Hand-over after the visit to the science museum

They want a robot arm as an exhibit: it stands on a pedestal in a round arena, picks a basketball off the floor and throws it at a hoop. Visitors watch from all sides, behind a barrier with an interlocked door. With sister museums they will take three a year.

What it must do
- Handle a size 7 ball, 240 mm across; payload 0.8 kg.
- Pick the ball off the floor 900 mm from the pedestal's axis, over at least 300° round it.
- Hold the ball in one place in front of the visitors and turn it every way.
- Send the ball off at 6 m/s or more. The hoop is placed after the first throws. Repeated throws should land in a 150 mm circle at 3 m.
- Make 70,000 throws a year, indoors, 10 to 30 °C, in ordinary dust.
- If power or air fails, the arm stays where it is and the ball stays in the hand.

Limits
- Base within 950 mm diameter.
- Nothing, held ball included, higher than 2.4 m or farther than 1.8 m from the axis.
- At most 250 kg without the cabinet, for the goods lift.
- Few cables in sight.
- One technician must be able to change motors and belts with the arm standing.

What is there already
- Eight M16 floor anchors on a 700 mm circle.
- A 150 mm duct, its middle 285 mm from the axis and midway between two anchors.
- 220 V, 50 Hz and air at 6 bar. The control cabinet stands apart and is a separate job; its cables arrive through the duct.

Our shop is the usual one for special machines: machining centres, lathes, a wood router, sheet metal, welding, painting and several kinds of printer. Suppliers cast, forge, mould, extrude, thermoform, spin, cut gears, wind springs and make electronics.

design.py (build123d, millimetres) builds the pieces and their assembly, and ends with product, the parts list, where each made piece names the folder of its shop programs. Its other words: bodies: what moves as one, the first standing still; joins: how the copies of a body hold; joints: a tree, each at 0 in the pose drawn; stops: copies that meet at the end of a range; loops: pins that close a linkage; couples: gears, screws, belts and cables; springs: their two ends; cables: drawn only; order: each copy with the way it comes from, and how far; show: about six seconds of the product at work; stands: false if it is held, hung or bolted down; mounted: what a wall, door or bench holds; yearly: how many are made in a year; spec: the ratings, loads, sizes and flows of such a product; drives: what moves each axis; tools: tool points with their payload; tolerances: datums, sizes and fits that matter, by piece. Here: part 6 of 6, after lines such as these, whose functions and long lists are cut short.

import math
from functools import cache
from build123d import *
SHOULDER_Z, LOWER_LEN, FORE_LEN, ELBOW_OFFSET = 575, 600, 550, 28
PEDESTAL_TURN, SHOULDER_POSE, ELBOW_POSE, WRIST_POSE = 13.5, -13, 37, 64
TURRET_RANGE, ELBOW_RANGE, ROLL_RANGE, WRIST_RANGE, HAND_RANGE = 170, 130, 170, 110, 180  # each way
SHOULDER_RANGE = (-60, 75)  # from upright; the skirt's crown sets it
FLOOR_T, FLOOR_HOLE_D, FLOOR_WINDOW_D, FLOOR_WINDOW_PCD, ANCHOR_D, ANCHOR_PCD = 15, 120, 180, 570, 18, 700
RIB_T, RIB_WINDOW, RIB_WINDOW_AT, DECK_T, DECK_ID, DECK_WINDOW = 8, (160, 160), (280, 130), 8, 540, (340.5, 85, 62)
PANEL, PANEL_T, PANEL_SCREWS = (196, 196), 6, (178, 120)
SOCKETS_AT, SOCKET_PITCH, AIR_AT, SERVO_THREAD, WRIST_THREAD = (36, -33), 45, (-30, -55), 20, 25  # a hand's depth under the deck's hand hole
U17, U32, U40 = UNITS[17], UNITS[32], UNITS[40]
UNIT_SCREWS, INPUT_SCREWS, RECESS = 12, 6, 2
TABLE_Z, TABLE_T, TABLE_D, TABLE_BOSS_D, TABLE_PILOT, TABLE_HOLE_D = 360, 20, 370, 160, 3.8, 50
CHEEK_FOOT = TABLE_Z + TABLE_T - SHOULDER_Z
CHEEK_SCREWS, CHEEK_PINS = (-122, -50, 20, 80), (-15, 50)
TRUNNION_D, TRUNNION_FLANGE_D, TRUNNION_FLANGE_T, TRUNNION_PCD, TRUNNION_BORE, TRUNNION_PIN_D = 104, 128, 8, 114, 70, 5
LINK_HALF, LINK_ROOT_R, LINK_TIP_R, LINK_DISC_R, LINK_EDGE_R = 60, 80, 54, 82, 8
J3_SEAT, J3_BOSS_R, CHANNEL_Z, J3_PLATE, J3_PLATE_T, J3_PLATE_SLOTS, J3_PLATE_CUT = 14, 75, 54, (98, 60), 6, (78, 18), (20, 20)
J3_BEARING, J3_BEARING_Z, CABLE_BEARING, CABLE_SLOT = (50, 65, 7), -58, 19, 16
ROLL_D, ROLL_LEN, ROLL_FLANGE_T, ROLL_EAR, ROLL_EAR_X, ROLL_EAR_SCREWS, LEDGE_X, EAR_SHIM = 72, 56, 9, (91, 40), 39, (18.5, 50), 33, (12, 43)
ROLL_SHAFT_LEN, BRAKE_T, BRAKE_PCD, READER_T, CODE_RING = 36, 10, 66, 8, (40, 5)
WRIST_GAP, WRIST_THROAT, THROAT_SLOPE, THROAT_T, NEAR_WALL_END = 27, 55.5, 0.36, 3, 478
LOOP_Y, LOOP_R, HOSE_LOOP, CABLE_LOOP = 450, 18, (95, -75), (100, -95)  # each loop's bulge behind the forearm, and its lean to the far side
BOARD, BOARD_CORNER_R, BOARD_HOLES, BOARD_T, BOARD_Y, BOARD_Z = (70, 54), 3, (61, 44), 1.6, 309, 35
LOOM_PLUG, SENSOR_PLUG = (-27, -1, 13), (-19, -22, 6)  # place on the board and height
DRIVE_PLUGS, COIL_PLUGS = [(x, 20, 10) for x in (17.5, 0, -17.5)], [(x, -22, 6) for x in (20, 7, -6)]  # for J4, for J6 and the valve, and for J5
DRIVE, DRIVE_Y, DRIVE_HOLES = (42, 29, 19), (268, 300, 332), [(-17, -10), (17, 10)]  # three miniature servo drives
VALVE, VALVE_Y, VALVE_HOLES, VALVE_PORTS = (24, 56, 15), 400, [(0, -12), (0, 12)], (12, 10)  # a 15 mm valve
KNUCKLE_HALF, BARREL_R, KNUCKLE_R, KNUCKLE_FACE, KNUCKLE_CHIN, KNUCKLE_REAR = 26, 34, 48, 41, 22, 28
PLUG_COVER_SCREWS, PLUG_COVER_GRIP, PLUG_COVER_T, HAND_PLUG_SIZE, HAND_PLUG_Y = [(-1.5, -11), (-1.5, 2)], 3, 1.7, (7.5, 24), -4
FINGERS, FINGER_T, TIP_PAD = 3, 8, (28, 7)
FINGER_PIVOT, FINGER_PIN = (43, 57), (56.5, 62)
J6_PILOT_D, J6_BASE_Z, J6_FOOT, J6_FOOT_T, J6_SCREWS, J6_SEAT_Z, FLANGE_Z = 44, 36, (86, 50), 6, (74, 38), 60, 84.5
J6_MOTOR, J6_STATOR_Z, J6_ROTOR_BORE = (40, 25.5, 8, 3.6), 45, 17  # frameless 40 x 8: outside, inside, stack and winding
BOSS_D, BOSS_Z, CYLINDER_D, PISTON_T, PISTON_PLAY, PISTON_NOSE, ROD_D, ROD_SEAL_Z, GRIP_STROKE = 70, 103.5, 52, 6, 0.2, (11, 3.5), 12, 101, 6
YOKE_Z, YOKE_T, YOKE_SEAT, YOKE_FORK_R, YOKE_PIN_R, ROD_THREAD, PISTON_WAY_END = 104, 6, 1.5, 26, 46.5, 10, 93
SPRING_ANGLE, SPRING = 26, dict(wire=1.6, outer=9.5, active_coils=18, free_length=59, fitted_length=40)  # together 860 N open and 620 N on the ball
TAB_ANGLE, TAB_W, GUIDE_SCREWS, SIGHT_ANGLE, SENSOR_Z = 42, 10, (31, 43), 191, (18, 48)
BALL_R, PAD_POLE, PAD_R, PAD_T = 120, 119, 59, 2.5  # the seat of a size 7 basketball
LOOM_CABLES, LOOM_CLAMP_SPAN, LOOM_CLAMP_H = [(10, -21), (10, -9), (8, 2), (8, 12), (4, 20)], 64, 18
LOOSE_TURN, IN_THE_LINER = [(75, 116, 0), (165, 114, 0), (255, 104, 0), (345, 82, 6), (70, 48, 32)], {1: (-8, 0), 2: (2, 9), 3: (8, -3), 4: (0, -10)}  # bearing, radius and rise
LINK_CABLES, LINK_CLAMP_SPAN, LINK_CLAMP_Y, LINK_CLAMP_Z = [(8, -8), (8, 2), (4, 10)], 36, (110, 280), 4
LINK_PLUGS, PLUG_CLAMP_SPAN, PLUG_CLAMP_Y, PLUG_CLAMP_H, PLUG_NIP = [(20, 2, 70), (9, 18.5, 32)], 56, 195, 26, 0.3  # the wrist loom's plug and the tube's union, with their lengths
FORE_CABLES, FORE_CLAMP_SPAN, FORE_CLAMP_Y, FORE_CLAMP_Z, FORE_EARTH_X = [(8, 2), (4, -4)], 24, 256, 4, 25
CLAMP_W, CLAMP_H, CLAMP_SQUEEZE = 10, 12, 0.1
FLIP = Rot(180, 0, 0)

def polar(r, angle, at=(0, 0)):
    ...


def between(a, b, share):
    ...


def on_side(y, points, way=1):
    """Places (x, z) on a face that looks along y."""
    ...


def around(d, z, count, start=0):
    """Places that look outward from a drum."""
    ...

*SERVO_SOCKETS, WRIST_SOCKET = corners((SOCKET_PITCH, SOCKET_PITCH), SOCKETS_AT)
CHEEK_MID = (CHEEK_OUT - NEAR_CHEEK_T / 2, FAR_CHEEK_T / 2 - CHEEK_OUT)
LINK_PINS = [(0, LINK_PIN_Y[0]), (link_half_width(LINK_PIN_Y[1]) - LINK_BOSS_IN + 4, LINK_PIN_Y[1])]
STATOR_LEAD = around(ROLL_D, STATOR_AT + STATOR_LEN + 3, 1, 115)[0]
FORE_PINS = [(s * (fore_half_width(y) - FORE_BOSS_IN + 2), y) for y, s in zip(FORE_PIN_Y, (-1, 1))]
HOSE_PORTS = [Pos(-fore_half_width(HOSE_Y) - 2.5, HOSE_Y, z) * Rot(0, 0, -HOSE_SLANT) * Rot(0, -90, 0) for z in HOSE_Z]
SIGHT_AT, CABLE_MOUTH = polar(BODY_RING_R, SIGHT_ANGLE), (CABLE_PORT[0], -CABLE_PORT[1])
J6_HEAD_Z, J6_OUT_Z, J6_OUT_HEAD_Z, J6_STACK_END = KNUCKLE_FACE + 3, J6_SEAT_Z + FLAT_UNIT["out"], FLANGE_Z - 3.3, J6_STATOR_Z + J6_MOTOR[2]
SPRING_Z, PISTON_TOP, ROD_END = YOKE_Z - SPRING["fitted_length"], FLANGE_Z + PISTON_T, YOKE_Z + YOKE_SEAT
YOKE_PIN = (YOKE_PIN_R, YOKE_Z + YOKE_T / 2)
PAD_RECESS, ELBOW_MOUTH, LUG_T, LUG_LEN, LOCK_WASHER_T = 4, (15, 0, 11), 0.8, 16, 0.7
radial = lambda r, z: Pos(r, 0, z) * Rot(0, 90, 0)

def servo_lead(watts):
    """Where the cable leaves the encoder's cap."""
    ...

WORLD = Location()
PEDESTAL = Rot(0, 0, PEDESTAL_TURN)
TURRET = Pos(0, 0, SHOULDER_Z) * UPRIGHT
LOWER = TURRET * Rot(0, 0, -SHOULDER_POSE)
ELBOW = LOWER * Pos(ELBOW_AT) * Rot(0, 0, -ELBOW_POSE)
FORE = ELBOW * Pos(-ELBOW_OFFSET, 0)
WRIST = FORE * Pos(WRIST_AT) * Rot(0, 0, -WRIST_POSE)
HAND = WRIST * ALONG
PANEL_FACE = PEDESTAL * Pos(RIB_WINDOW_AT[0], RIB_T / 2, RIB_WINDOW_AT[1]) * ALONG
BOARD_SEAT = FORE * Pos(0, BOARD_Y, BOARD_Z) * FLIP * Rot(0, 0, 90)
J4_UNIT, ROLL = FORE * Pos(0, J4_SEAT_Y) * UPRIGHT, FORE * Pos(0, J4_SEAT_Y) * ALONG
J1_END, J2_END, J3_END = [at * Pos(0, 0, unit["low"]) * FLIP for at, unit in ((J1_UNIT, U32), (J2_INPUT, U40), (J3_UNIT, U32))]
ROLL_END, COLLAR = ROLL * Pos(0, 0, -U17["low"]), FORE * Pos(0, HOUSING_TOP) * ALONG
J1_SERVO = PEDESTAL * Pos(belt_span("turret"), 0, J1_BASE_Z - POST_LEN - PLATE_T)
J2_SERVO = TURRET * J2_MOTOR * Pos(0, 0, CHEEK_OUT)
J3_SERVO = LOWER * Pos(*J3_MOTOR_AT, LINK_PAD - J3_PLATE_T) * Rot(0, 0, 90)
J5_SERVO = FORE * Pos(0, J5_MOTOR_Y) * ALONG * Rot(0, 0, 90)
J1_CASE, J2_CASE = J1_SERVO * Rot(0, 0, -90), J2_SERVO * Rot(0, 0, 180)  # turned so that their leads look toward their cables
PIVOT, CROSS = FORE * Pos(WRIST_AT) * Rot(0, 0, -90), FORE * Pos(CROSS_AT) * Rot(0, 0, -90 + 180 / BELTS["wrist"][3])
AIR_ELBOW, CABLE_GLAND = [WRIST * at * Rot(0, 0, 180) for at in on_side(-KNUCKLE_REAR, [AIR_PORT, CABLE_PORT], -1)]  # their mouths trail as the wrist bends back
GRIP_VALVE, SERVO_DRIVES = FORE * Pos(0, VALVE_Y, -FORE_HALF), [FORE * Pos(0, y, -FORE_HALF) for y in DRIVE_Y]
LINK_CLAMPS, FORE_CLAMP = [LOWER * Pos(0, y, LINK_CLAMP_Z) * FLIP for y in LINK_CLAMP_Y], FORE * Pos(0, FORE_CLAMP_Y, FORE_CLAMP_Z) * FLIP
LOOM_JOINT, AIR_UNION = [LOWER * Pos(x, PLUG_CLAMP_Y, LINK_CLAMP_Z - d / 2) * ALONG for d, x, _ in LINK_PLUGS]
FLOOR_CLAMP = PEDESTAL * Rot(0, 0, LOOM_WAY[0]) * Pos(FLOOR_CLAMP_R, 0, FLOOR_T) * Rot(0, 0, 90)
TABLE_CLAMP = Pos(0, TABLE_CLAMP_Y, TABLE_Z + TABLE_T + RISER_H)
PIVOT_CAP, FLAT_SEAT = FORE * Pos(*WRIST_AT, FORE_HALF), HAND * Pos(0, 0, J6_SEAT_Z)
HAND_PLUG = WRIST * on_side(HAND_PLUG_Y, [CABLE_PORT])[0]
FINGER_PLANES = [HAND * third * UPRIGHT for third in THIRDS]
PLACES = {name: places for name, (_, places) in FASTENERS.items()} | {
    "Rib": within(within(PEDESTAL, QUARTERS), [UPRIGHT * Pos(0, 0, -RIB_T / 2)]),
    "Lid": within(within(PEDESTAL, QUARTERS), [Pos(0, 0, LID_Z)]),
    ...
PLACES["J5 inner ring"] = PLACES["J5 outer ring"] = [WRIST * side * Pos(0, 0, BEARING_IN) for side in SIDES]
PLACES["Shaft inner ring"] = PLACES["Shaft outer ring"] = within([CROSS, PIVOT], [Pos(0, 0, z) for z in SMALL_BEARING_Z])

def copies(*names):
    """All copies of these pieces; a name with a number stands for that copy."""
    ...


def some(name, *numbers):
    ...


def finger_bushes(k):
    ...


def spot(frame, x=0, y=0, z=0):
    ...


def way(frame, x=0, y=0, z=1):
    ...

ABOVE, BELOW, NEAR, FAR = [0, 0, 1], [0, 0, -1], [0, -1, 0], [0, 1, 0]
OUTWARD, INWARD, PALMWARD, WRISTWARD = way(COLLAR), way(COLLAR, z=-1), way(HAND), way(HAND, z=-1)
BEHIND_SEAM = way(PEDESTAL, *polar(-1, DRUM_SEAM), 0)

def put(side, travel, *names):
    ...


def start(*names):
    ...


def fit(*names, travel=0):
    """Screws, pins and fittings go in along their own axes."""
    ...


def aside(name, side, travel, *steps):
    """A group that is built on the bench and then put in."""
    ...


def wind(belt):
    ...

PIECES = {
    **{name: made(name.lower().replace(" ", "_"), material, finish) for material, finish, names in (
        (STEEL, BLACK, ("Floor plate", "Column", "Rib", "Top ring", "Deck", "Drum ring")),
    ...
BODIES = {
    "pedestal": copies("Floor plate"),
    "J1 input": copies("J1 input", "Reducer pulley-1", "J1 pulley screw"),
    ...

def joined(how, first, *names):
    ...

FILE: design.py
JOINS = [  # the drum ring is welded on its inside only, so that the upper drum seats on the deck
    *joined("weld", "Floor plate", "Column", "Rib"), *joined("weld", "Column", "Rib", "Top ring"), *joined("weld", "Deck", "Rib", "Drum ring"), *joined("weld", "Top ring", "Rib", "Stop post"),
    *joined("press", "Drive hub", *some("Hub pin", 1, 2)), *joined("press", "Turntable", "Cheek pin", *some("Hub pin", 3, 4), "Dog pin"), *joined("press", "Stop dog", "Dog pin"),
    *joined("glue", "Stop post", "Turret buffer"), *joined("glue", "Elbow housing", "Buffer"), *joined("glue", "Elbow trunnion", "Edge grommet"), *joined("clamp", "Plug clamp", "Loom plug", "Air union"),
    *joined("press", "Dome stay-1", *some("Stay nut", 1, 2, 3)), *joined("press", "Dome stay-2", *some("Stay nut", 4, 5, 6)),
    *joined("press", "Near link", "Link dowel"), *joined("press", "Far link", "Link dowel", "Bearing ring pin"), *joined("press", "Far cheek", "Trunnion pin"),
    *joined("press", "Shoulder trunnion", "J2 inner ring", "Trunnion pin"), *joined("press", "Elbow bearing ring", "J3 outer ring", "Bearing ring pin"),
    *joined("press", "Elbow housing", "Collar pin"), *joined("glue", "Drive hub", "Turret liner"), *joined("glue", "Roll hub", "Roll liner"),
    *joined("glue", "Far link", "J2 outer ring"), *joined("glue", "Elbow trunnion", "J3 inner ring"),  # medium-strength retaining compound, which a puller parts
    *joined("glue", "Roll housing", "J4 stator"), *joined("glue", "Roll shaft", "J4 rotor"),
    *joined("press", "Near forearm", "Forearm dowel", "Ear pin", "Carrier pin"), *joined("press", "Far forearm", *some("Cable bush", 1, 2)), *joined("press", "Cable gland", "Cable bush-3"),
    *joined("glue", "Bearing cartridge", "Gear case", *some("Shaft outer ring", 1, 2)),
    *joined("glue", "Wrist carrier", *some("Shaft outer ring", 3, 4)),  # bonded with the shaft in place, which lines the two seats up
    *joined("press", "Knuckle lid", "J5 outer ring-1"), *joined("press", "Knuckle", "J5 outer ring-2"), *joined("press", "Knuckle", "Air stem"),
    *joined("glue", "J6 housing", "J6 stator", "J6 encoder"), *joined("press", "J6 housing", "J6 rear outer ring"),
    *joined("glue", "J6 shaft", "J6 rotor", "J6 code ring", "J6 rear inner ring", "J6 front inner ring"), *joined("press", "J6 shaft", "J6 input"),
    *joined("press", "J6 flange", "Tool pin", "J6 front outer ring"), *joined("press", "Hand body", "Finger pin", "Slide pin"), *joined("press", "Grip yoke", "Slide bush"),
    *[[bush, f"Finger-{k}", "press"] for k in range(1, FINGERS + 1) for bush in finger_bushes(k)],
    *[[link, pin, "press"] for k in range(1, FINGERS + 1) for link in some("Grip link", 2 * k - 1, 2 * k) for pin in some("Link pin", 2 * k - 1, 2 * k)],
]


def hinge(name, on_body, moves, at, axis, ends=None, pose=0):
    return {"name": name, "type": "hinge", "on": on_body, "moves": moves, "at": spot(at), "axis": axis, **({"range": [end - pose for end in ends]} if ends else {})}


both = lambda end: (-end, end)
JOINTS = [
    hinge("J1", "pedestal", "turret", Pos(0, 0, TABLE_Z), ABOVE, both(TURRET_RANGE), -PEDESTAL_TURN),
    hinge("J2", "turret", "lower link", TURRET, FAR, SHOULDER_RANGE, SHOULDER_POSE),
    hinge("J3", "lower link", "elbow", ELBOW, FAR, both(ELBOW_RANGE), ELBOW_POSE),  # folded back beyond 110, the controller keeps J4 near 0, so that the forearm enters the fork square
    hinge("J4", "elbow", "forearm", ROLL, OUTWARD, both(ROLL_RANGE)),
    hinge("J5", "forearm", "knuckle", WRIST, FAR, both(WRIST_RANGE), WRIST_POSE),  # bent more than 95 forward or 50 back, the controller keeps J6 within 6 of where the forearm and its loops lie between two fingers
    hinge("J6", "knuckle", "hand", HAND * Pos(0, 0, J6_OUT_Z), PALMWARD, both(HAND_RANGE)),
    {"name": "grip", "type": "slide", "on": "hand", "moves": "yoke", "at": spot(HAND, z=YOKE_Z), "axis": PALMWARD, "range": [0, GRIP_STROKE]},
    hinge("J1 input", "pedestal", "J1 input", J1_END, ABOVE), hinge("J1 rotor", "pedestal", "J1 rotor", J1_SERVO, ABOVE),
    hinge("J2 input", "turret", "J2 input", J2_END, FAR), hinge("J2 rotor", "turret", "J2 rotor", J2_SERVO, FAR),
    hinge("J3 input", "lower link", "J3 input", J3_END, FAR), hinge("J3 rotor", "lower link", "J3 rotor", J3_SERVO, FAR),
    hinge("J4 rotor", "forearm", "J4 rotor", ROLL_END, OUTWARD),
    hinge("J5 input", "forearm", "J5 input", PIVOT * Pos(0, 0, WRIST_GAP), FAR), hinge("cross shaft", "forearm", "cross shaft", CROSS * Pos(0, 0, WRIST_GAP), FAR),
    hinge("J5 rotor", "forearm", "J5 rotor", J5_SERVO, OUTWARD), hinge("J6 rotor", "knuckle", "J6 rotor", FLAT_SEAT, PALMWARD),
    *[hinge(f"finger {k}", "hand", f"finger {k}", at * Pos(FINGER_PIVOT), way(at)) for k, at in enumerate(FINGER_PLANES, 1)],
    *[hinge(f"link {k}", f"finger {k}", f"link {k}", at * Pos(FINGER_PIN), way(at)) for k, at in enumerate(FINGER_PLANES, 1)],
]

COUPLES = [
    *[{"follows": f"{joint} input", "drive": joint, "ratio": ratio, "between": copies(f"{joint} input", f"{joint} output"), "unit": True} for joint, ratio in (("J1", -100), ("J2", -100), ("J3", -80))],
    *[{"follows": f"{joint} rotor", "drive": f"{joint} input", "between": copies(*pulleys), "belt": f"{joint} belt-1"} for joint, *pulleys in (
        ("J1", "Motor pulley-1", "Reducer pulley-1"), ("J2", "Motor pulley-2", "Shoulder pulley"), ("J3", "J3 motor pulley", "Reducer pulley-2"))],
    {"follows": "J4 rotor", "drive": "J4", "ratio": 50, "between": copies("J4 input", "J4 output"), "unit": True},
    {"follows": "J5 input", "drive": "J5", "ratio": 51, "between": copies("Wave generator", "Circular spline"), "unit": True},
    {"follows": "cross shaft", "drive": "J5 input", "between": copies("Cross pulley", "Wrist pulley"), "belt": "J5 belt-1"},
    {"follows": "J5 rotor", "drive": "cross shaft", "ratio": -1, "between": copies("Mitre gear")},
    {"follows": "J6 rotor", "drive": "J6", "ratio": 101, "between": copies("J6 input", "J6 output"), "unit": True},
]

DRIVES = [{"joint": joint, "by": copies(*by), "rated": rated, "peak": peak, "speed": speed, "brake": brake} for joint, by, rated, peak, speed, brake in (
    ("J1", ("J1 motor", "J1 motor shaft"), 130, 330, 150, True), ("J2", ("J2 motor", "J2 motor shaft"), 250, 550, 150, True),
    ("J3", ("J3 motor", "J3 motor shaft"), 90, 250, 220, True), ("J4", ("J4 stator", "J4 rotor"), 15, 34, 300, True),
    ("J5", ("J5 motor", "J5 motor shaft"), 15, 34, 360, True), ("J6", ("J6 stator", "J6 rotor"), 5, 18, 360, False),
    ("grip", ("Hand body", "Grip piston"), 1100, 1180, 60, False))]


def motor_group(joint, plate, pulley, at):
    return [start(f"{joint} motor", f"{joint} motor shaft"), put(way(at), 50, plate), *fit(f"{joint} motor screw"), put(way(at), 45, pulley), *fit(f"{joint} set screw")]


def unit_of(joint):
    return f"{joint} reducer", f"{joint} output", f"{joint} input"


def rings(joint, number=1):
    return f"{joint} inner ring-{number}", f"{joint} outer ring-{number}"


def finger_steps(k):
    at = FINGER_PLANES[k - 1]
    return aside(f"finger {k}", way(at, 1, 0, 0), 30, start(f"Finger-{k}"), fit(*finger_bushes(k)), fit(*some("Tip pad", 2 * k - 1, 2 * k)), fit(f"Tip screw-{k}"), fit(f"Tip nut-{k}")) + [
        put(way(at, z=-1), 45, f"Finger pin-{k}")]


def link_steps(k):
    at, pair = FINGER_PLANES[k - 1], (2 * k - 1, 2 * k)
    return [put(way(at, 1, 0, 0), 30, *some("Grip link", *pair)), put(way(at), 80, *some("Link pin", *pair))]


ORDER = [
    # the welded frame and its sockets
    start("Floor plate"), put(ABOVE, 50, "Column"), put(ABOVE, 300, "Rib"), put(ABOVE, 30, "Top ring"), put(ABOVE, 100, "Deck"), put(ABOVE, 100, "Drum ring"),
    put(ABOVE, 60, "Stop post"), put(ABOVE, 40, "Turret buffer"),
    *aside("panel", way(PANEL_FACE), 40, start("Connector plate"), fit("J1 socket", "J2 socket", "J3 socket", "Wrist socket"), put(way(PANEL_FACE, z=-1), 20, "Air bulkhead")),
    *fit("Panel screw"), *[step for name in ("Earth washer", "Earth lug", "Earth screw") for step in fit(*some(name, 1, 2, 3, 4))], *fit("Loom clamp-1"), *fit("Floor clamp screw"),
    # the turret drive; the frame is anchored before the lower drum hides its floor plate
    *aside("turret drive", ABOVE, 245,
           start("Turret housing"), put(ABOVE, 80, *unit_of("J1")), fit("J1 flange screw"), put(BELOW, 20, "Reducer pulley-1"), fit("J1 pulley screw"), put(BELOW, 20, "Motor post"),
           aside("J1 motor", BELOW, 50, motor_group("J1", "Motor plate-1", "Motor pulley-1", J1_SERVO)), fit("Post screw"), wind("J1 belt"),
           aside("hub", ABOVE, 20, start("Drive hub"), fit(*some("Hub pin", 1, 2))), fit("Hub screw"), put(ABOVE, 130, "Turret liner"), put(ABOVE, 20, "Drive disc"),
           put(ABOVE, 50, "Slew outer ring", "Slew inner ring"), fit("Slew screw")),
    *fit("Mount screw"), put(ABOVE, 380, "Lower drum"), *fit("Foot screw"), *fit("Lower drum screw"),
    {"put": copies("Lower strap"), "path": [[50 * v for v in BEHIND_SEAM], [0, 0, 240]]}, *fit("Lower seam screw"), put(ABOVE, 130, "Lid"), *fit("Lid screw"),

    # turntable, shoulder drive and skirt; the table's screws are tightened before the shoulder's reducer hangs over them
    *aside("turntable", ABOVE, 40,
           start("Turntable"), fit("Cheek pin"), fit(*some("Hub pin", 3, 4)), put(ABOVE, 30, "Near cheek", "Far cheek"), fit("Cheek screw"),
           fit("Stop bar", travel=60), fit("J2 stop screw"), fit("Shoulder buffer", travel=30),
           put(BELOW, 40, "Skirt spider"), fit("Spider screw"), fit("Skirt standoff"), fit("Standoff screw"), put(BELOW, 20, "Stop dog"), fit("Dog screw"), fit("Dog pin")),
    *fit("Table screw"), put(ABOVE, 20, "Loom riser"), *fit("Loom clamp-2"), *fit("Table clamp screw"),
    {"put": copies(*unit_of("J2")), "path": [[0, 60, 0], [0, 0, 200]]}, *fit("J2 flange screw"), put(NEAR, 20, "Shoulder pulley"), *fit("J2 pulley screw"),
    *aside("J2 motor", NEAR, 190, motor_group("J2", "Motor plate-2", "Motor pulley-2", J2_SERVO)), *fit("J2 plate screw"), wind("J2 belt"),
    put(ABOVE, 450, "Upper drum"), *fit("Upper drum screw"), put(ABOVE, 170, "Upper strap"), *fit("Upper seam screw"),
    put(ABOVE, 220, "Skirt ring"), *fit("Skirt ring screw"), put(ABOVE, 250, "Skirt"), *fit("Skirt screw"),
    # the lower link with the elbow
    *aside("lower link", [[0, RECESS + 1.4, 0], spot(Location((0, 0, 0), LOWER.orientation), y=220)], None,
           start("Near link"), put(FAR, 60, *unit_of("J3")), fit("J3 flange screw"),
           put(NEAR, 30, "Reducer pulley-2"), fit("J3 pulley screw"), aside("elbow", FAR, 70, start("Elbow housing"), put(FAR, 30, "Buffer")),
           aside("elbow trunnion", FAR, 40, start("Elbow trunnion"), put(way(ELBOW, *polar(1, 90 + CABLE_BEARING), 0), 30, "Edge grommet")),
           fit("J3 output screw"), fit("Link dowel"), put(FAR, 90, "Far link"), fit("Link screw"),
           aside("elbow bearing", FAR, 20, start("Elbow bearing ring"), put(NEAR, 20, *rings("J3"))), fit("Bearing ring screw"), put(FAR, 20, "Bearing ring pin")),
    *fit("J2 output screw", travel=200), *aside("trunnion", [[0, 72, 0], [0, 0, 200]], None, start("Shoulder trunnion"), put(NEAR, 20, *rings("J2"))), *fit("Trunnion screw"),
    put(FAR, 20, "Trunnion pin"),
    # the elbow's motor, the plugs and the clamps go in through the hatch, as they come out for service
    *aside("J3 motor", FAR, 140, motor_group("J3", "Elbow motor plate", "J3 motor pulley", J3_SERVO)), *fit("J3 plate screw"), wind("J3 belt"),
    put(FAR, 70, "Link clamp"), *fit("Link clamp screw"), put(FAR, 70, "Loom plug", "Air union"), put(FAR, 70, "Plug clamp"), *fit("Plug clamp screw"),
    put(FAR, 20, "Link hatch"), *fit("Link hatch screw", travel=70),
    # the roll drive
    *fit("Collar pin"),
    *aside("roll drive", OUTWARD, 30,
           start(*unit_of("J4")), aside("roll shaft", OUTWARD, 20, start("Roll shaft"), put(OUTWARD, 40, "J4 rotor")),
           aside("roll housing", OUTWARD, 80, start("Roll housing"), put(INWARD, 60, "J4 stator")),
           put(INWARD, 20, "Roll hub"), fit("J4 output screw"), put(INWARD, 40, "Roll bearing housing"), fit("J4 flange screw"),
           put(OUTWARD, 25, "J4 brake", "J4 brake hub"), put(OUTWARD, 20, "J4 encoder", "J4 code ring"), fit("Brake screw"), fit("Roll shaft screw"),
           put(INWARD, 150, "Roll liner"), put(INWARD, 30, "Roll disc"),
           aside("collar", INWARD, 30, start("Roll collar"), put(OUTWARD, 25, "Roll retainer"), put(OUTWARD, 20, *rings("J4")), put(OUTWARD, 15, "Roll clamp ring"), fit("Clamp ring screw")),
           fit("Retainer screw")),
    *fit("Collar screw"),
    # the forearm with the wrist
    *aside("near forearm", NEAR, 100,
           start("Near forearm"), fit("Ear pin"), fit("Forearm dowel"), fit("Carrier pin"), put(FAR, 45, "Junction board"), fit("Board screw"),
           aside("wrist", FAR, 50,
                 start("Wrist carrier"), put(FAR, 20, *rings("Shaft", 3)), put(NEAR, 20, *rings("Shaft", 4)),
                 aside("knuckle", FAR, 60,
                       start("Knuckle"), put(FAR, 20, *rings("J5", 2)), put(FAR, 20, "Wrist trunnion"), put(NEAR, 50, "Flexspline"), fit("Flexspline screw"),
                       put(NEAR, 30, "Spline O-ring-1"), put(NEAR, 30, "Circular spline"), put(NEAR, 30, "Spline O-ring-2"),
                       aside("generator", NEAR, 30, start("Wrist shaft"), put(FAR, 20, "Wave generator"), fit("Generator set screw")),
                       put(NEAR, 40, "Knuckle lid"), fit("Knuckle screw"), put(NEAR, 30, *rings("J5", 1)),
                       put(way(CABLE_GLAND), 15, "Cable gland"), fit("Cable bush-3", travel=10), put(way(AIR_ELBOW), 15, "Air elbow"), fit("Air plug")),
                 put(NEAR, 20, "Wrist pulley"), fit("Wrist set screw-2")),
           fit("Carrier screw"),
           aside("gear case", FAR, 70,
                 start("Gear case"), fit("Grease plug"),
                 aside("cartridge", NEAR, 40, start("Bearing cartridge"), put(FAR, 20, *rings("Shaft", 1)), put(NEAR, 20, *rings("Shaft", 2)),
                       aside("cross shaft", FAR, 50, start("Cross shaft"), put(FAR, 20, "Mitre gear-2"), fit("Mitre set screw-2")), put(NEAR, 20, "Cross pulley"), fit("Wrist set screw-1")),
                 aside("J5 motor", INWARD, 40, start("J5 motor", "J5 motor shaft"), put(OUTWARD, 20, "Mitre gear-1"), fit("Mitre set screw-1")), fit("J5 motor screw")),
           fit("Case screw")),
    put(FAR, 30, "Forearm clamp"), *fit("Forearm clamp screw"), *fit("Earth washer-5"), *fit("Earth lug-5"), *fit("Earth screw-5"),
    put(FAR, 40, "Ear shim"), put(FAR, 20, "Pivot shim"), put(FAR, 100, "Far forearm"), *fit("Ear screw"), *fit("Forearm screw"), *fit("Pivot screw"), *fit(*some("Cable bush", 1, 2)),
    put(NEAR, 30, "J5 belt"), put(NEAR, 20, "Belt flange"), *fit("Belt flange screw"), put(NEAR, 20, "Belt cover"), *fit("Belt cover screw"),
    *aside("hatch", FAR, 30, start("Forearm hatch"), put(NEAR, 20, "Servo drive", "Grip valve"), fit("Unit screw")), *fit("Hatch screw"),
    # the hand's roll drive; its plug is mated in front of the knuckle, and drawn back into the drilling by its cable
    put(PALMWARD, 30, "Ball sensor", "Air stem", "O-ring"), put(PALMWARD, 60, "Hand plug"),
    *aside("J6", PALMWARD, 70,
           start("J6 housing"), put(WRISTWARD, 30, "J6 stator"), put(PALMWARD, 15, *rings("J6 rear")),
           aside("J6 shaft", WRISTWARD, 60, start("J6 shaft"), put(WRISTWARD, 25, "J6 rotor")), put(PALMWARD, 30, *unit_of("J6")), fit("J6 flange screw"),
           put(WRISTWARD, 15, "J6 encoder", "J6 code ring"),
           aside("J6 flange", PALMWARD, 20, start("J6 flange"), put(WRISTWARD, 15, *rings("J6 front")), fit("Tool pin")), fit("J6 output screw")),
    *fit("J6 screw, thread lock"), put(PALMWARD, 15, "Stem O-ring"), put(way(WRIST, -1, 0, 0), 30, "Plug cover"), *fit("Plug cover screw"),
    # the hand is built on the bench, where a vice holds the yoke down for its screw; it comes off J6 whole once pad, guide and cup are off
    *aside("hand", PALMWARD, 60,
           start("Hand body"), fit("Slide pin"), put(PALMWARD, 10, "Rod O-ring"), aside("piston", WRISTWARD, 70, start("Grip piston"), put(WRISTWARD, 15, "Piston O-ring")),
           *[finger_steps(k) for k in range(1, FINGERS + 1)], put(PALMWARD, 50, "Grip spring"),
           aside("yoke", PALMWARD, 50, start("Grip yoke"), put(WRISTWARD, 20, *some("Slide bush", 1, 2)), put(PALMWARD, 20, *some("Slide bush", 3, 4))), fit("Yoke screw"),
           *[link_steps(k) for k in range(1, FINGERS + 1)]),
    *fit("Tool screw"), put(PALMWARD, 150, "Palm cup"), put(PALMWARD, 60, "Ball guide"), *fit("Guide screw"), put(PALMWARD, 60, "Palm pad"), *fit("Pad screw"),
    # covers and caps
    *aside("near stay", ABOVE, 160, start("Dome stay-1"), fit(*some("Stay nut", 1, 2, 3))), *aside("far stay", ABOVE, 160, start("Dome stay-2"), fit(*some("Stay nut", 4, 5, 6))),
    *fit("Stay screw, thread lock"), *fit("Dome", travel=200), *fit("Shoulder cap"), *fit("Shoulder cap screw"),
    *fit("Elbow cover"), *fit("Tongue screw"), *fit("Elbow cap"), *fit("Elbow cap screw"),
    put(way(ELBOW, *polar(1, 235), 0), 70, "Elbow fairing"), *fit("Fairing screw"), *fit("Wrist cap"), *fit("Wrist cap screw"), put(NEAR, 20, "Pivot cap"), *fit("Pivot cap screw"),
]


def route(body, frame, *points):
    """Points along a cable, each with its direction, in the frame of the link that carries them."""
    return [[body, spot(frame, *at), way(frame, *heading)] for at, heading in points]


def cable(d, *legs, finish="black rubber"):
    return {"d": d, "finish": finish, "through": [point for leg in legs for point in leg]}


def from_panel(socket, tail, k):
    """From a socket's back down to the clamp on the floor, and in through the column."""
    x, height, (d, offset) = RIB_WINDOW_AT[0] + socket[0], RIB_WINDOW_AT[1] - socket[1], LOOM_CABLES[k]
    return (route("pedestal", PEDESTAL, ((x, RIB_T / 2 + tail, height), (0, 1, 0)), ((x, 72, height), (0, 1, 0)))
            + route("pedestal", FLOOR_CLAMP, ((offset - 30, -115, 70), (0.6, 0.1, -1))) + clamped("pedestal", FLOOR_CLAMP, d, offset))


def up_the_turret(k):
    """One loose turn on the floor, then up through the hollow reducer: 1.1 m between the two clamps takes J1's twist."""
    (d, offset), (x, y) = LOOM_CABLES[k], IN_THE_LINER[k]
    turn = [((*polar(r + offset, a), FLOOR_T + rise + d / 2), (*polar(1, a + 97), 0)) for a, r, rise in LOOSE_TURN]
    return (route("pedestal", PEDESTAL, *turn, ((x, y, 130), (0, 0, 1)), ((x, y, 232), (0, 0, 1)))
            + route("turret", PEDESTAL, ((x, y, TABLE_Z), (0, 0, 1))) + clamped("turret", TABLE_CLAMP, d, offset))


def clamped(body, clamp, d, x, heading=1):
    """Straight through a clamp's groove."""
    return route(body, clamp, *[((x, heading * y, d * (0.5 - CLAMP_SQUEEZE / 2)), (0, heading, 0)) for y in (-CLAMP_W / 2, CLAMP_W / 2)])


def over_the_shoulder(k):
    """Through the far cheek, round into the trunnion, and up the lower link through its first clamp."""
    d, x = LINK_CABLES[k]
    return (route("turret", TURRET, ((x + 5, -149, -93), (0, 0.7, -1)), ((x, -126, -135), (0, 0.5, -1)), ((x, -62, -183), (0, 1, 0)), ((x, -4, -125), (0, 0, 1)))
            + route("lower link", LOWER, ((x, -4, -55), (0, 0, 1)), ((x, 50, 0), (0, 1, 0))) + link_clamped(0, k))


def link_clamped(clamp, k):
    return clamped("lower link", LINK_CLAMPS[clamp], *LINK_CABLES[k], -1)


def plug_end(at, length, side):
    """Into the back of an in-line plug (-1), or out of its front (1)."""
    return at * Pos(0, 0, side * length / 2) * (Rot() if side > 0 else FLIP)


def over_the_elbow(k):
    """From the link's second clamp past the motor, under the far cover, through the elbow's trunnion and up the roll axis to the forearm's clamp."""
    (d, s), bearing = FORE_CABLES[k], (*polar(1, 90 + CABLE_BEARING), 0)
    return (link_clamped(1, k + 1)
            + route("lower link", LOWER, ((29 + s / 2, 347, -14 + 2 * s), (0.5, 1, -0.2)), ((39 + s / 2, 405, -26 + 2 * s), (-0.1, 1, -0.3)), ((16 + s, 443, -50), (-0.4, 0.7, -0.55)),
                    ((15 + s, 495, -68), (0, 1, 0)), ((s, 572, -68), (0, 1, 0)))
            + route("elbow", ELBOW, *[((*polar(r, 90 + CABLE_BEARING, (s, 0)), -38), bearing) for r in (27, 48)], ((s - ELBOW_OFFSET, 82, -22), (-0.1, 1, 1)), ((s - ELBOW_OFFSET, 128, 0), (0, 1, 0)))
            + clamped("forearm", FORE_CLAMP, d, s, -1))


def dowelled(pins, z, within_mm):
    """A half shell is measured from its parting face and its dowel holes."""
    holes = [[*at, z] for at in pins]
    return {"general": "ISO 2768-mK", "datums": [[pins[0][0], pins[0][1] + 4, 0], *holes], "features": [{"at": at, "size": "H7", "position": within_mm} for at in holes]}


def cheek_tolerances(mid, bore_d):
    """A cheek is measured from its foot and its dowel holes; the trunnion's float takes up what the two bores stray."""
    holes = [[x, CHEEK_FOOT + 7, mid] for x in CHEEK_PINS]
    return {"general": "ISO 2768-mK", "datums": [[0, CHEEK_FOOT, mid], *holes],
            "features": [{"at": at, "size": "H7", "position": 0.04} for at in holes] + [{"at": [bore_d / 2, 0, mid], "size": "H7", "position": 0.2}]}


def plug(x, y, height):
    """The mouth of a plug on the forearm's board."""
    return BOARD_SEAT * Pos(x, y, BOARD_T + height)


def lead(drive, x):
    """Where a lead leaves a servo drive's top."""
    return drive * Pos(x, 0, DRIVE[2])


def into(body, at):
    return route(body, at, ((0, 0, 0), (0, 0, -1)))


def out_of(body, at):
    return route(body, at, ((0, 0, 0), (0, 0, 1)))


def outside_loop(port, elbow, bulge, z):
    """The loop behind the forearm has the length for the wrist bent fully forward; it turns over its elbow, so that it can wind round the knuckle as the wrist bends back"""
    x, _, high = ELBOW_MOUTH
    turn = [((x + u, 0, high + LOOP_R + w), (w, 0, -u)) for u, w in (polar(LOOP_R, a) for a in (90, 30, -30, -90))]
    return (route("forearm", FORE * port, ((0, 0, -12), (0, 0, 1)), ((0, 0, 2), (0, 0, 1))) + route("forearm", FORE, ((-bulge, LOOP_Y, z), (-0.05, 1, 0)))
            + route("knuckle", elbow, *turn))


def valve_port(side):
    return GRIP_VALVE * on_side(-VALVE[1] / 2, [(side * VALVE_PORTS[0] / 2, VALVE_PORTS[1])], -1)[0]


J4_DRIVE, J6_DRIVE, J5_DRIVE = SERVO_DRIVES
AIR_TUBE, EARTH_WIRE = "#55595a plastic", "#9ab526 plastic"
LINK_SEATS = [[U40["outd"] / 2, 0, LINK_HALF - 1.2], [U32["body"] / 2, LOWER_LEN, J3_SEAT + 10]]

# Supply rails, all from the cabinet, which fuses each, and whose two-channel stop circuit ramps down and then cuts the six drives and the 24 V rail:
#   220 V servo drives, 7.5 A (22 A peak) each: J1, J2 and J3, each by a hybrid cable from a socket with a key of its own (three phases, earth, the brake pair
#     that its drive switches, and two encoder pairs), plugged in at its motor
#   the wrist loom, from a bayonet socket that no servo plug fits: loose PTFE cores in an 8 mm braid, which bears J4's twist as no jacketed cable would.
#     48 V and its return are two cores of 0.75 mm2 each, earth 1.5, 24 V and its return 0.5, the CAN pair and the two torque-off lines 0.25: eleven cores, 6 mm as a bundle.
#     It parts, like the air tube, behind the lower link's hatch. Each half is threaded from there, and its crimped contacts are then pushed into the socket or the board's plug
#   48 V, 7.6 A (10 A breaker), on two contacts each way in every plug, the least of them 9 A: the three drives on the forearm's hatch, each through a 5 A fuse on the board.
#     They feed the phases of J4, J5 and J6 (3.5 A, 10 A peak; J6's by the hand plug's 10 A contacts) and the 5 V of their encoders, and talk to the controller by CAN
#   24 V 2 A: the drives' logic, the ball sensor, which J6's drive reads, and the brakes of J4 and J5 and the grip valve, each switched by a MOSFET on the board
#   earth: from each socket to a lug of its own on the frame; turret and lower link by the earth cores of their motors; the forearm by the loom's, on a lug
#   air, 6 bar: by the bulkhead and the 4 mm tube to the forearm's valve, then through the knuckle and the stem to the grip's piston. Air opens the hand;
#     after a stop, or with no power or no air, the springs keep the ball
CABLES = [
    cable(10, from_panel(SERVO_SOCKETS[0], PANEL_T + 2, 0), route("pedestal", PEDESTAL, ((92, 76, 55), (-0.3, 0.1, 1))), into("pedestal", J1_CASE * servo_lead(750))),
    cable(10, from_panel(SERVO_SOCKETS[1], PANEL_T + 2, 1), up_the_turret(1),
          route("turret", WORLD, ((-45, 82, 400), (-1, 0, -0.1)), ((-135, 74, 392), (-1, -0.3, 0)), ((-172, 36, 397), (0, -1, 0.3))), into("turret", J2_CASE * servo_lead(1000))),
    cable(8, from_panel(SERVO_SOCKETS[2], PANEL_T + 2, 2), up_the_turret(2), over_the_shoulder(0),
          route("lower link", LOWER, ((-14, PLUG_CLAMP_Y, -30), (0, 1, 0))), link_clamped(1, 0), into("lower link", J3_SERVO * servo_lead(400))),
    cable(8, from_panel(WRIST_SOCKET, PANEL_T + 2, 3), up_the_turret(3), over_the_shoulder(1), into("lower link", plug_end(LOOM_JOINT, LINK_PLUGS[0][2], -1))),
    cable(8, out_of("lower link", plug_end(LOOM_JOINT, LINK_PLUGS[0][2], 1)), over_the_elbow(0), route("forearm", FORE, ((2, 310, -5), (0, 1, 0))), into("forearm", plug(*LOOM_PLUG))),
    cable(4, from_panel(AIR_AT, PANEL_T + 8, 4), up_the_turret(4), over_the_shoulder(2), into("lower link", plug_end(AIR_UNION, LINK_PLUGS[1][2], -1)), finish=AIR_TUBE),
    cable(4, out_of("lower link", plug_end(AIR_UNION, LINK_PLUGS[1][2], 1)), over_the_elbow(1), route("forearm", FORE, ((5, 346, -24), (0.1, 1, -0.2))),
          into("forearm", valve_port(1)), finish=AIR_TUBE),
    cable(4, out_of("forearm", valve_port(-1)), route("forearm", FORE, ((-16, 352, -29), (-1, -0.4, 0.5))), outside_loop(HOSE_PORTS[0], AIR_ELBOW, *HOSE_LOOP), finish=AIR_TUBE),
    *[cable(3, out_of("pedestal", PANEL_FACE * Pos(x - 8, y, PANEL_T + 2)), into("pedestal", lug * Pos(15, 0, 12) * radial(LUG_LEN, 2.2) * Rot(0, -70, 0)),
            into("pedestal", lug * radial(LUG_LEN, 2.2)), finish=EARTH_WIRE) for (x, y), lug in zip(SERVO_SOCKETS + [WRIST_SOCKET], PLACES["Earth lug"])],
    cable(2, out_of("forearm", plug(*LOOM_PLUG) * Pos(0, -8)), into("forearm", PLACES["Earth lug"][-1] * radial(LUG_LEN, 2.2)), finish=EARTH_WIRE),  # it leaves the loom at the plug
    *[cable(5, out_of("forearm", plug(*at)), into("forearm", lead(drive, -14))) for at, drive in zip(DRIVE_PLUGS, SERVO_DRIVES)],
    cable(3, out_of("forearm", lead(J4_DRIVE, -4)), route("forearm", FORE, ((-14, 248, -18), (-0.5, -1, -0.5)), ((-21, 228, -36), (0, -1, -0.1))), into("forearm", ROLL * STATOR_LEAD)),
    cable(3, out_of("forearm", lead(J4_DRIVE, 6)), into("forearm", ROLL * Pos(20, 18, ROLL_LEN + BRAKE_T + READER_T))),
    cable(3, out_of("forearm", plug(*COIL_PLUGS[0])), route("forearm", FORE, ((33, 262, -18), (0, -1, -0.6)), ((29, 232, -32), (0, -1, -0.1))),
          into("forearm", ROLL * around(ROLL_D, ROLL_LEN + BRAKE_T / 2, 1, 55)[0])),
    cable(5, out_of("forearm", lead(J5_DRIVE, 14)), route("forearm", FORE, ((25, 352, 14), (0, 0.3, 1)), ((12, 361, 37), (-1, 0.3, 0))), into("forearm", J5_SERVO * servo_lead(100))),
    cable(3, out_of("forearm", plug(*COIL_PLUGS[2])), route("forearm", FORE, ((16, 338, 16), (-0.3, 1, 0.3)), ((6, 355, 32), (-0.6, 1, 0))), into("forearm", J5_SERVO * servo_lead(100))),
    cable(3, out_of("forearm", plug(*COIL_PLUGS[1])), route("forearm", FORE, ((27, 350, -22), (0, 1, -0.5))), into("forearm", GRIP_VALVE * radial(VALVE[0] / 2, VALVE[2] / 2) * Pos(0, -18))),
    cable(2, out_of("forearm", plug(*SENSOR_PLUG)), into("forearm", lead(J6_DRIVE, 12))),  # the sensor's supply runs on in J6's cable, which brings its signal to the drive's input
    cable(5, out_of("forearm", lead(J6_DRIVE, 12)), route("forearm", FORE, ((-6, 322, -13), (-0.7, 1, 0)), ((-23, 345, -24), (-0.4, 0.8, -0.7))),
          outside_loop(HOSE_PORTS[1], CABLE_GLAND, *CABLE_LOOP), into("knuckle", CABLE_GLAND), into("knuckle", plug_end(HAND_PLUG, HAND_PLUG_SIZE[1], -1))),
    cable(3, out_of("knuckle", plug_end(HAND_PLUG, HAND_PLUG_SIZE[1], 1)),
          route("knuckle", HAND, ((*between(CABLE_MOUTH, (0, 0), -0.05), J6_BASE_Z - 2), (0, 0, 1)), ((*between(CABLE_MOUTH, (0, 0), 0.2), KNUCKLE_FACE + 1.8), (-CABLE_MOUTH[0], -CABLE_MOUTH[1], 0))),
          into("knuckle", HAND * around(J6_MOTOR[0] - 4, J6_STATOR_Z - 2.2, 1, math.degrees(math.atan2(*CABLE_MOUTH[::-1])))[0])),  # phases and encoder
    cable(3, out_of("knuckle", plug_end(HAND_PLUG, HAND_PLUG_SIZE[1], 1)), route("knuckle", WRIST, ((-35, 18, -17), (-0.8, 0.2, 0.6)), ((-39, 10, -3), (-0.2, -0.6, 0.8))),
          into("knuckle", HAND * Pos(*SIGHT_AT, SENSOR_Z[0]) * FLIP)),
]

product = {
    "name": "Ball-throwing exhibit robot",
    "yearly": 3,
    "pieces": PIECES,
    "bodies": BODIES,
    "joins": JOINS,
    "joints": JOINTS,
    "couples": COUPLES,
    "stops": [{"joint": "grip", "at": at, "between": copies("Grip piston", piece)} for at, piece in ((0, "J6 flange"), (GRIP_STROKE, "Hand body"))],
    "springs": [{"copy": copy, "from": ["hand", spot(at)], "to": ["yoke", spot(at, z=SPRING["fitted_length"])]} for copy, at in zip(copies("Grip spring"), PLACES["Grip spring"])],
    "loops": [{"between": [f"link {k}", "yoke"], "at": spot(at, *YOKE_PIN), "axis": way(at)} for k, at in enumerate(FINGER_PLANES, 1)],
    "drives": DRIVES,
    "tools": [{"on": "Palm pad-1", "at": spot(HAND, z=PAD_POLE + BALL_R), "payload_kg": 0.8}],
    "cables": CABLES,
    "order": ORDER,
    "show": [
        {"move": {"J1": -70, "J2": 82.1, "J3": 38, "J4": 0, "J5": -28.1, "J6": 60}, "seconds": 1.6},
        {"move": {"grip": GRIP_STROKE}, "seconds": 0.3},
        {"move": {"J1": -30, "J2": 10, "J3": 0, "J4": 90, "J5": -20, "J6": 0}, "seconds": 1.2},
        {"move": {"J1": 0, "J2": -35, "J3": -95, "J4": 0, "J5": -WRIST_POSE}, "seconds": 1.2},  # the wrist stays straight until the ball is gone
        {"move": {"J2": -19, "J3": -57}, "seconds": 0.3, "steady": True},
        {"move": {"J2": -5, "J3": -37, "grip": 0}, "seconds": 0.1, "steady": True},
        {"move": {"J2": 15, "J3": 10, "J5": 10}, "seconds": 0.4, "steady": True},
        {"move": {"J2": 0, "J3": 0, "J5": 0}, "seconds": 1},
    ],
    "tolerances": {
        "Near link": {"general": "ISO 2768-mK", "datums": [[LINK_PINS[0][0], LINK_PINS[0][1] + 5, 0], *LINK_SEATS], "features": [{"at": at, "size": "H7", "position": 0.1} for at in LINK_SEATS]},
        "Near cheek": cheek_tolerances(CHEEK_MID[0], U40["body"]), "Far cheek": cheek_tolerances(CHEEK_MID[1], TRUNNION_D),
        **{f"{side} forearm": dowelled(FORE_PINS, 4 * up, 0.04) for side, up in (("Near", 1), ("Far", -1))},
        "together": [["Near link", "Far link"], ["Far cheek", "Shoulder trunnion"], ["Far link", "Elbow bearing ring"], ["Turntable", "Stop dog"]],
    },
    "stands": False,  # it is anchored, and works behind a barrier whose door is in the stop circuit: the slot at the shoulder is open
    "mounted": ["Floor plate-1"],
    "spec": {
        "grams": 172000,
        "volts": 220,
        "flows": [{"of": "air", "bar": 6, "in": spot(AIR_ELBOW, ELBOW_MOUTH[0] - 3, 0, ELBOW_MOUTH[2]), "out": spot(HAND, 15, 0, PISTON_TOP + GRIP_STROKE / 2), "bore": 2}],  # from the knuckle on; the tubes before it are among the cables
        "mates": [["Floor plate-1", f"PCD {ANCHOR_PCD}"]],
    },
}
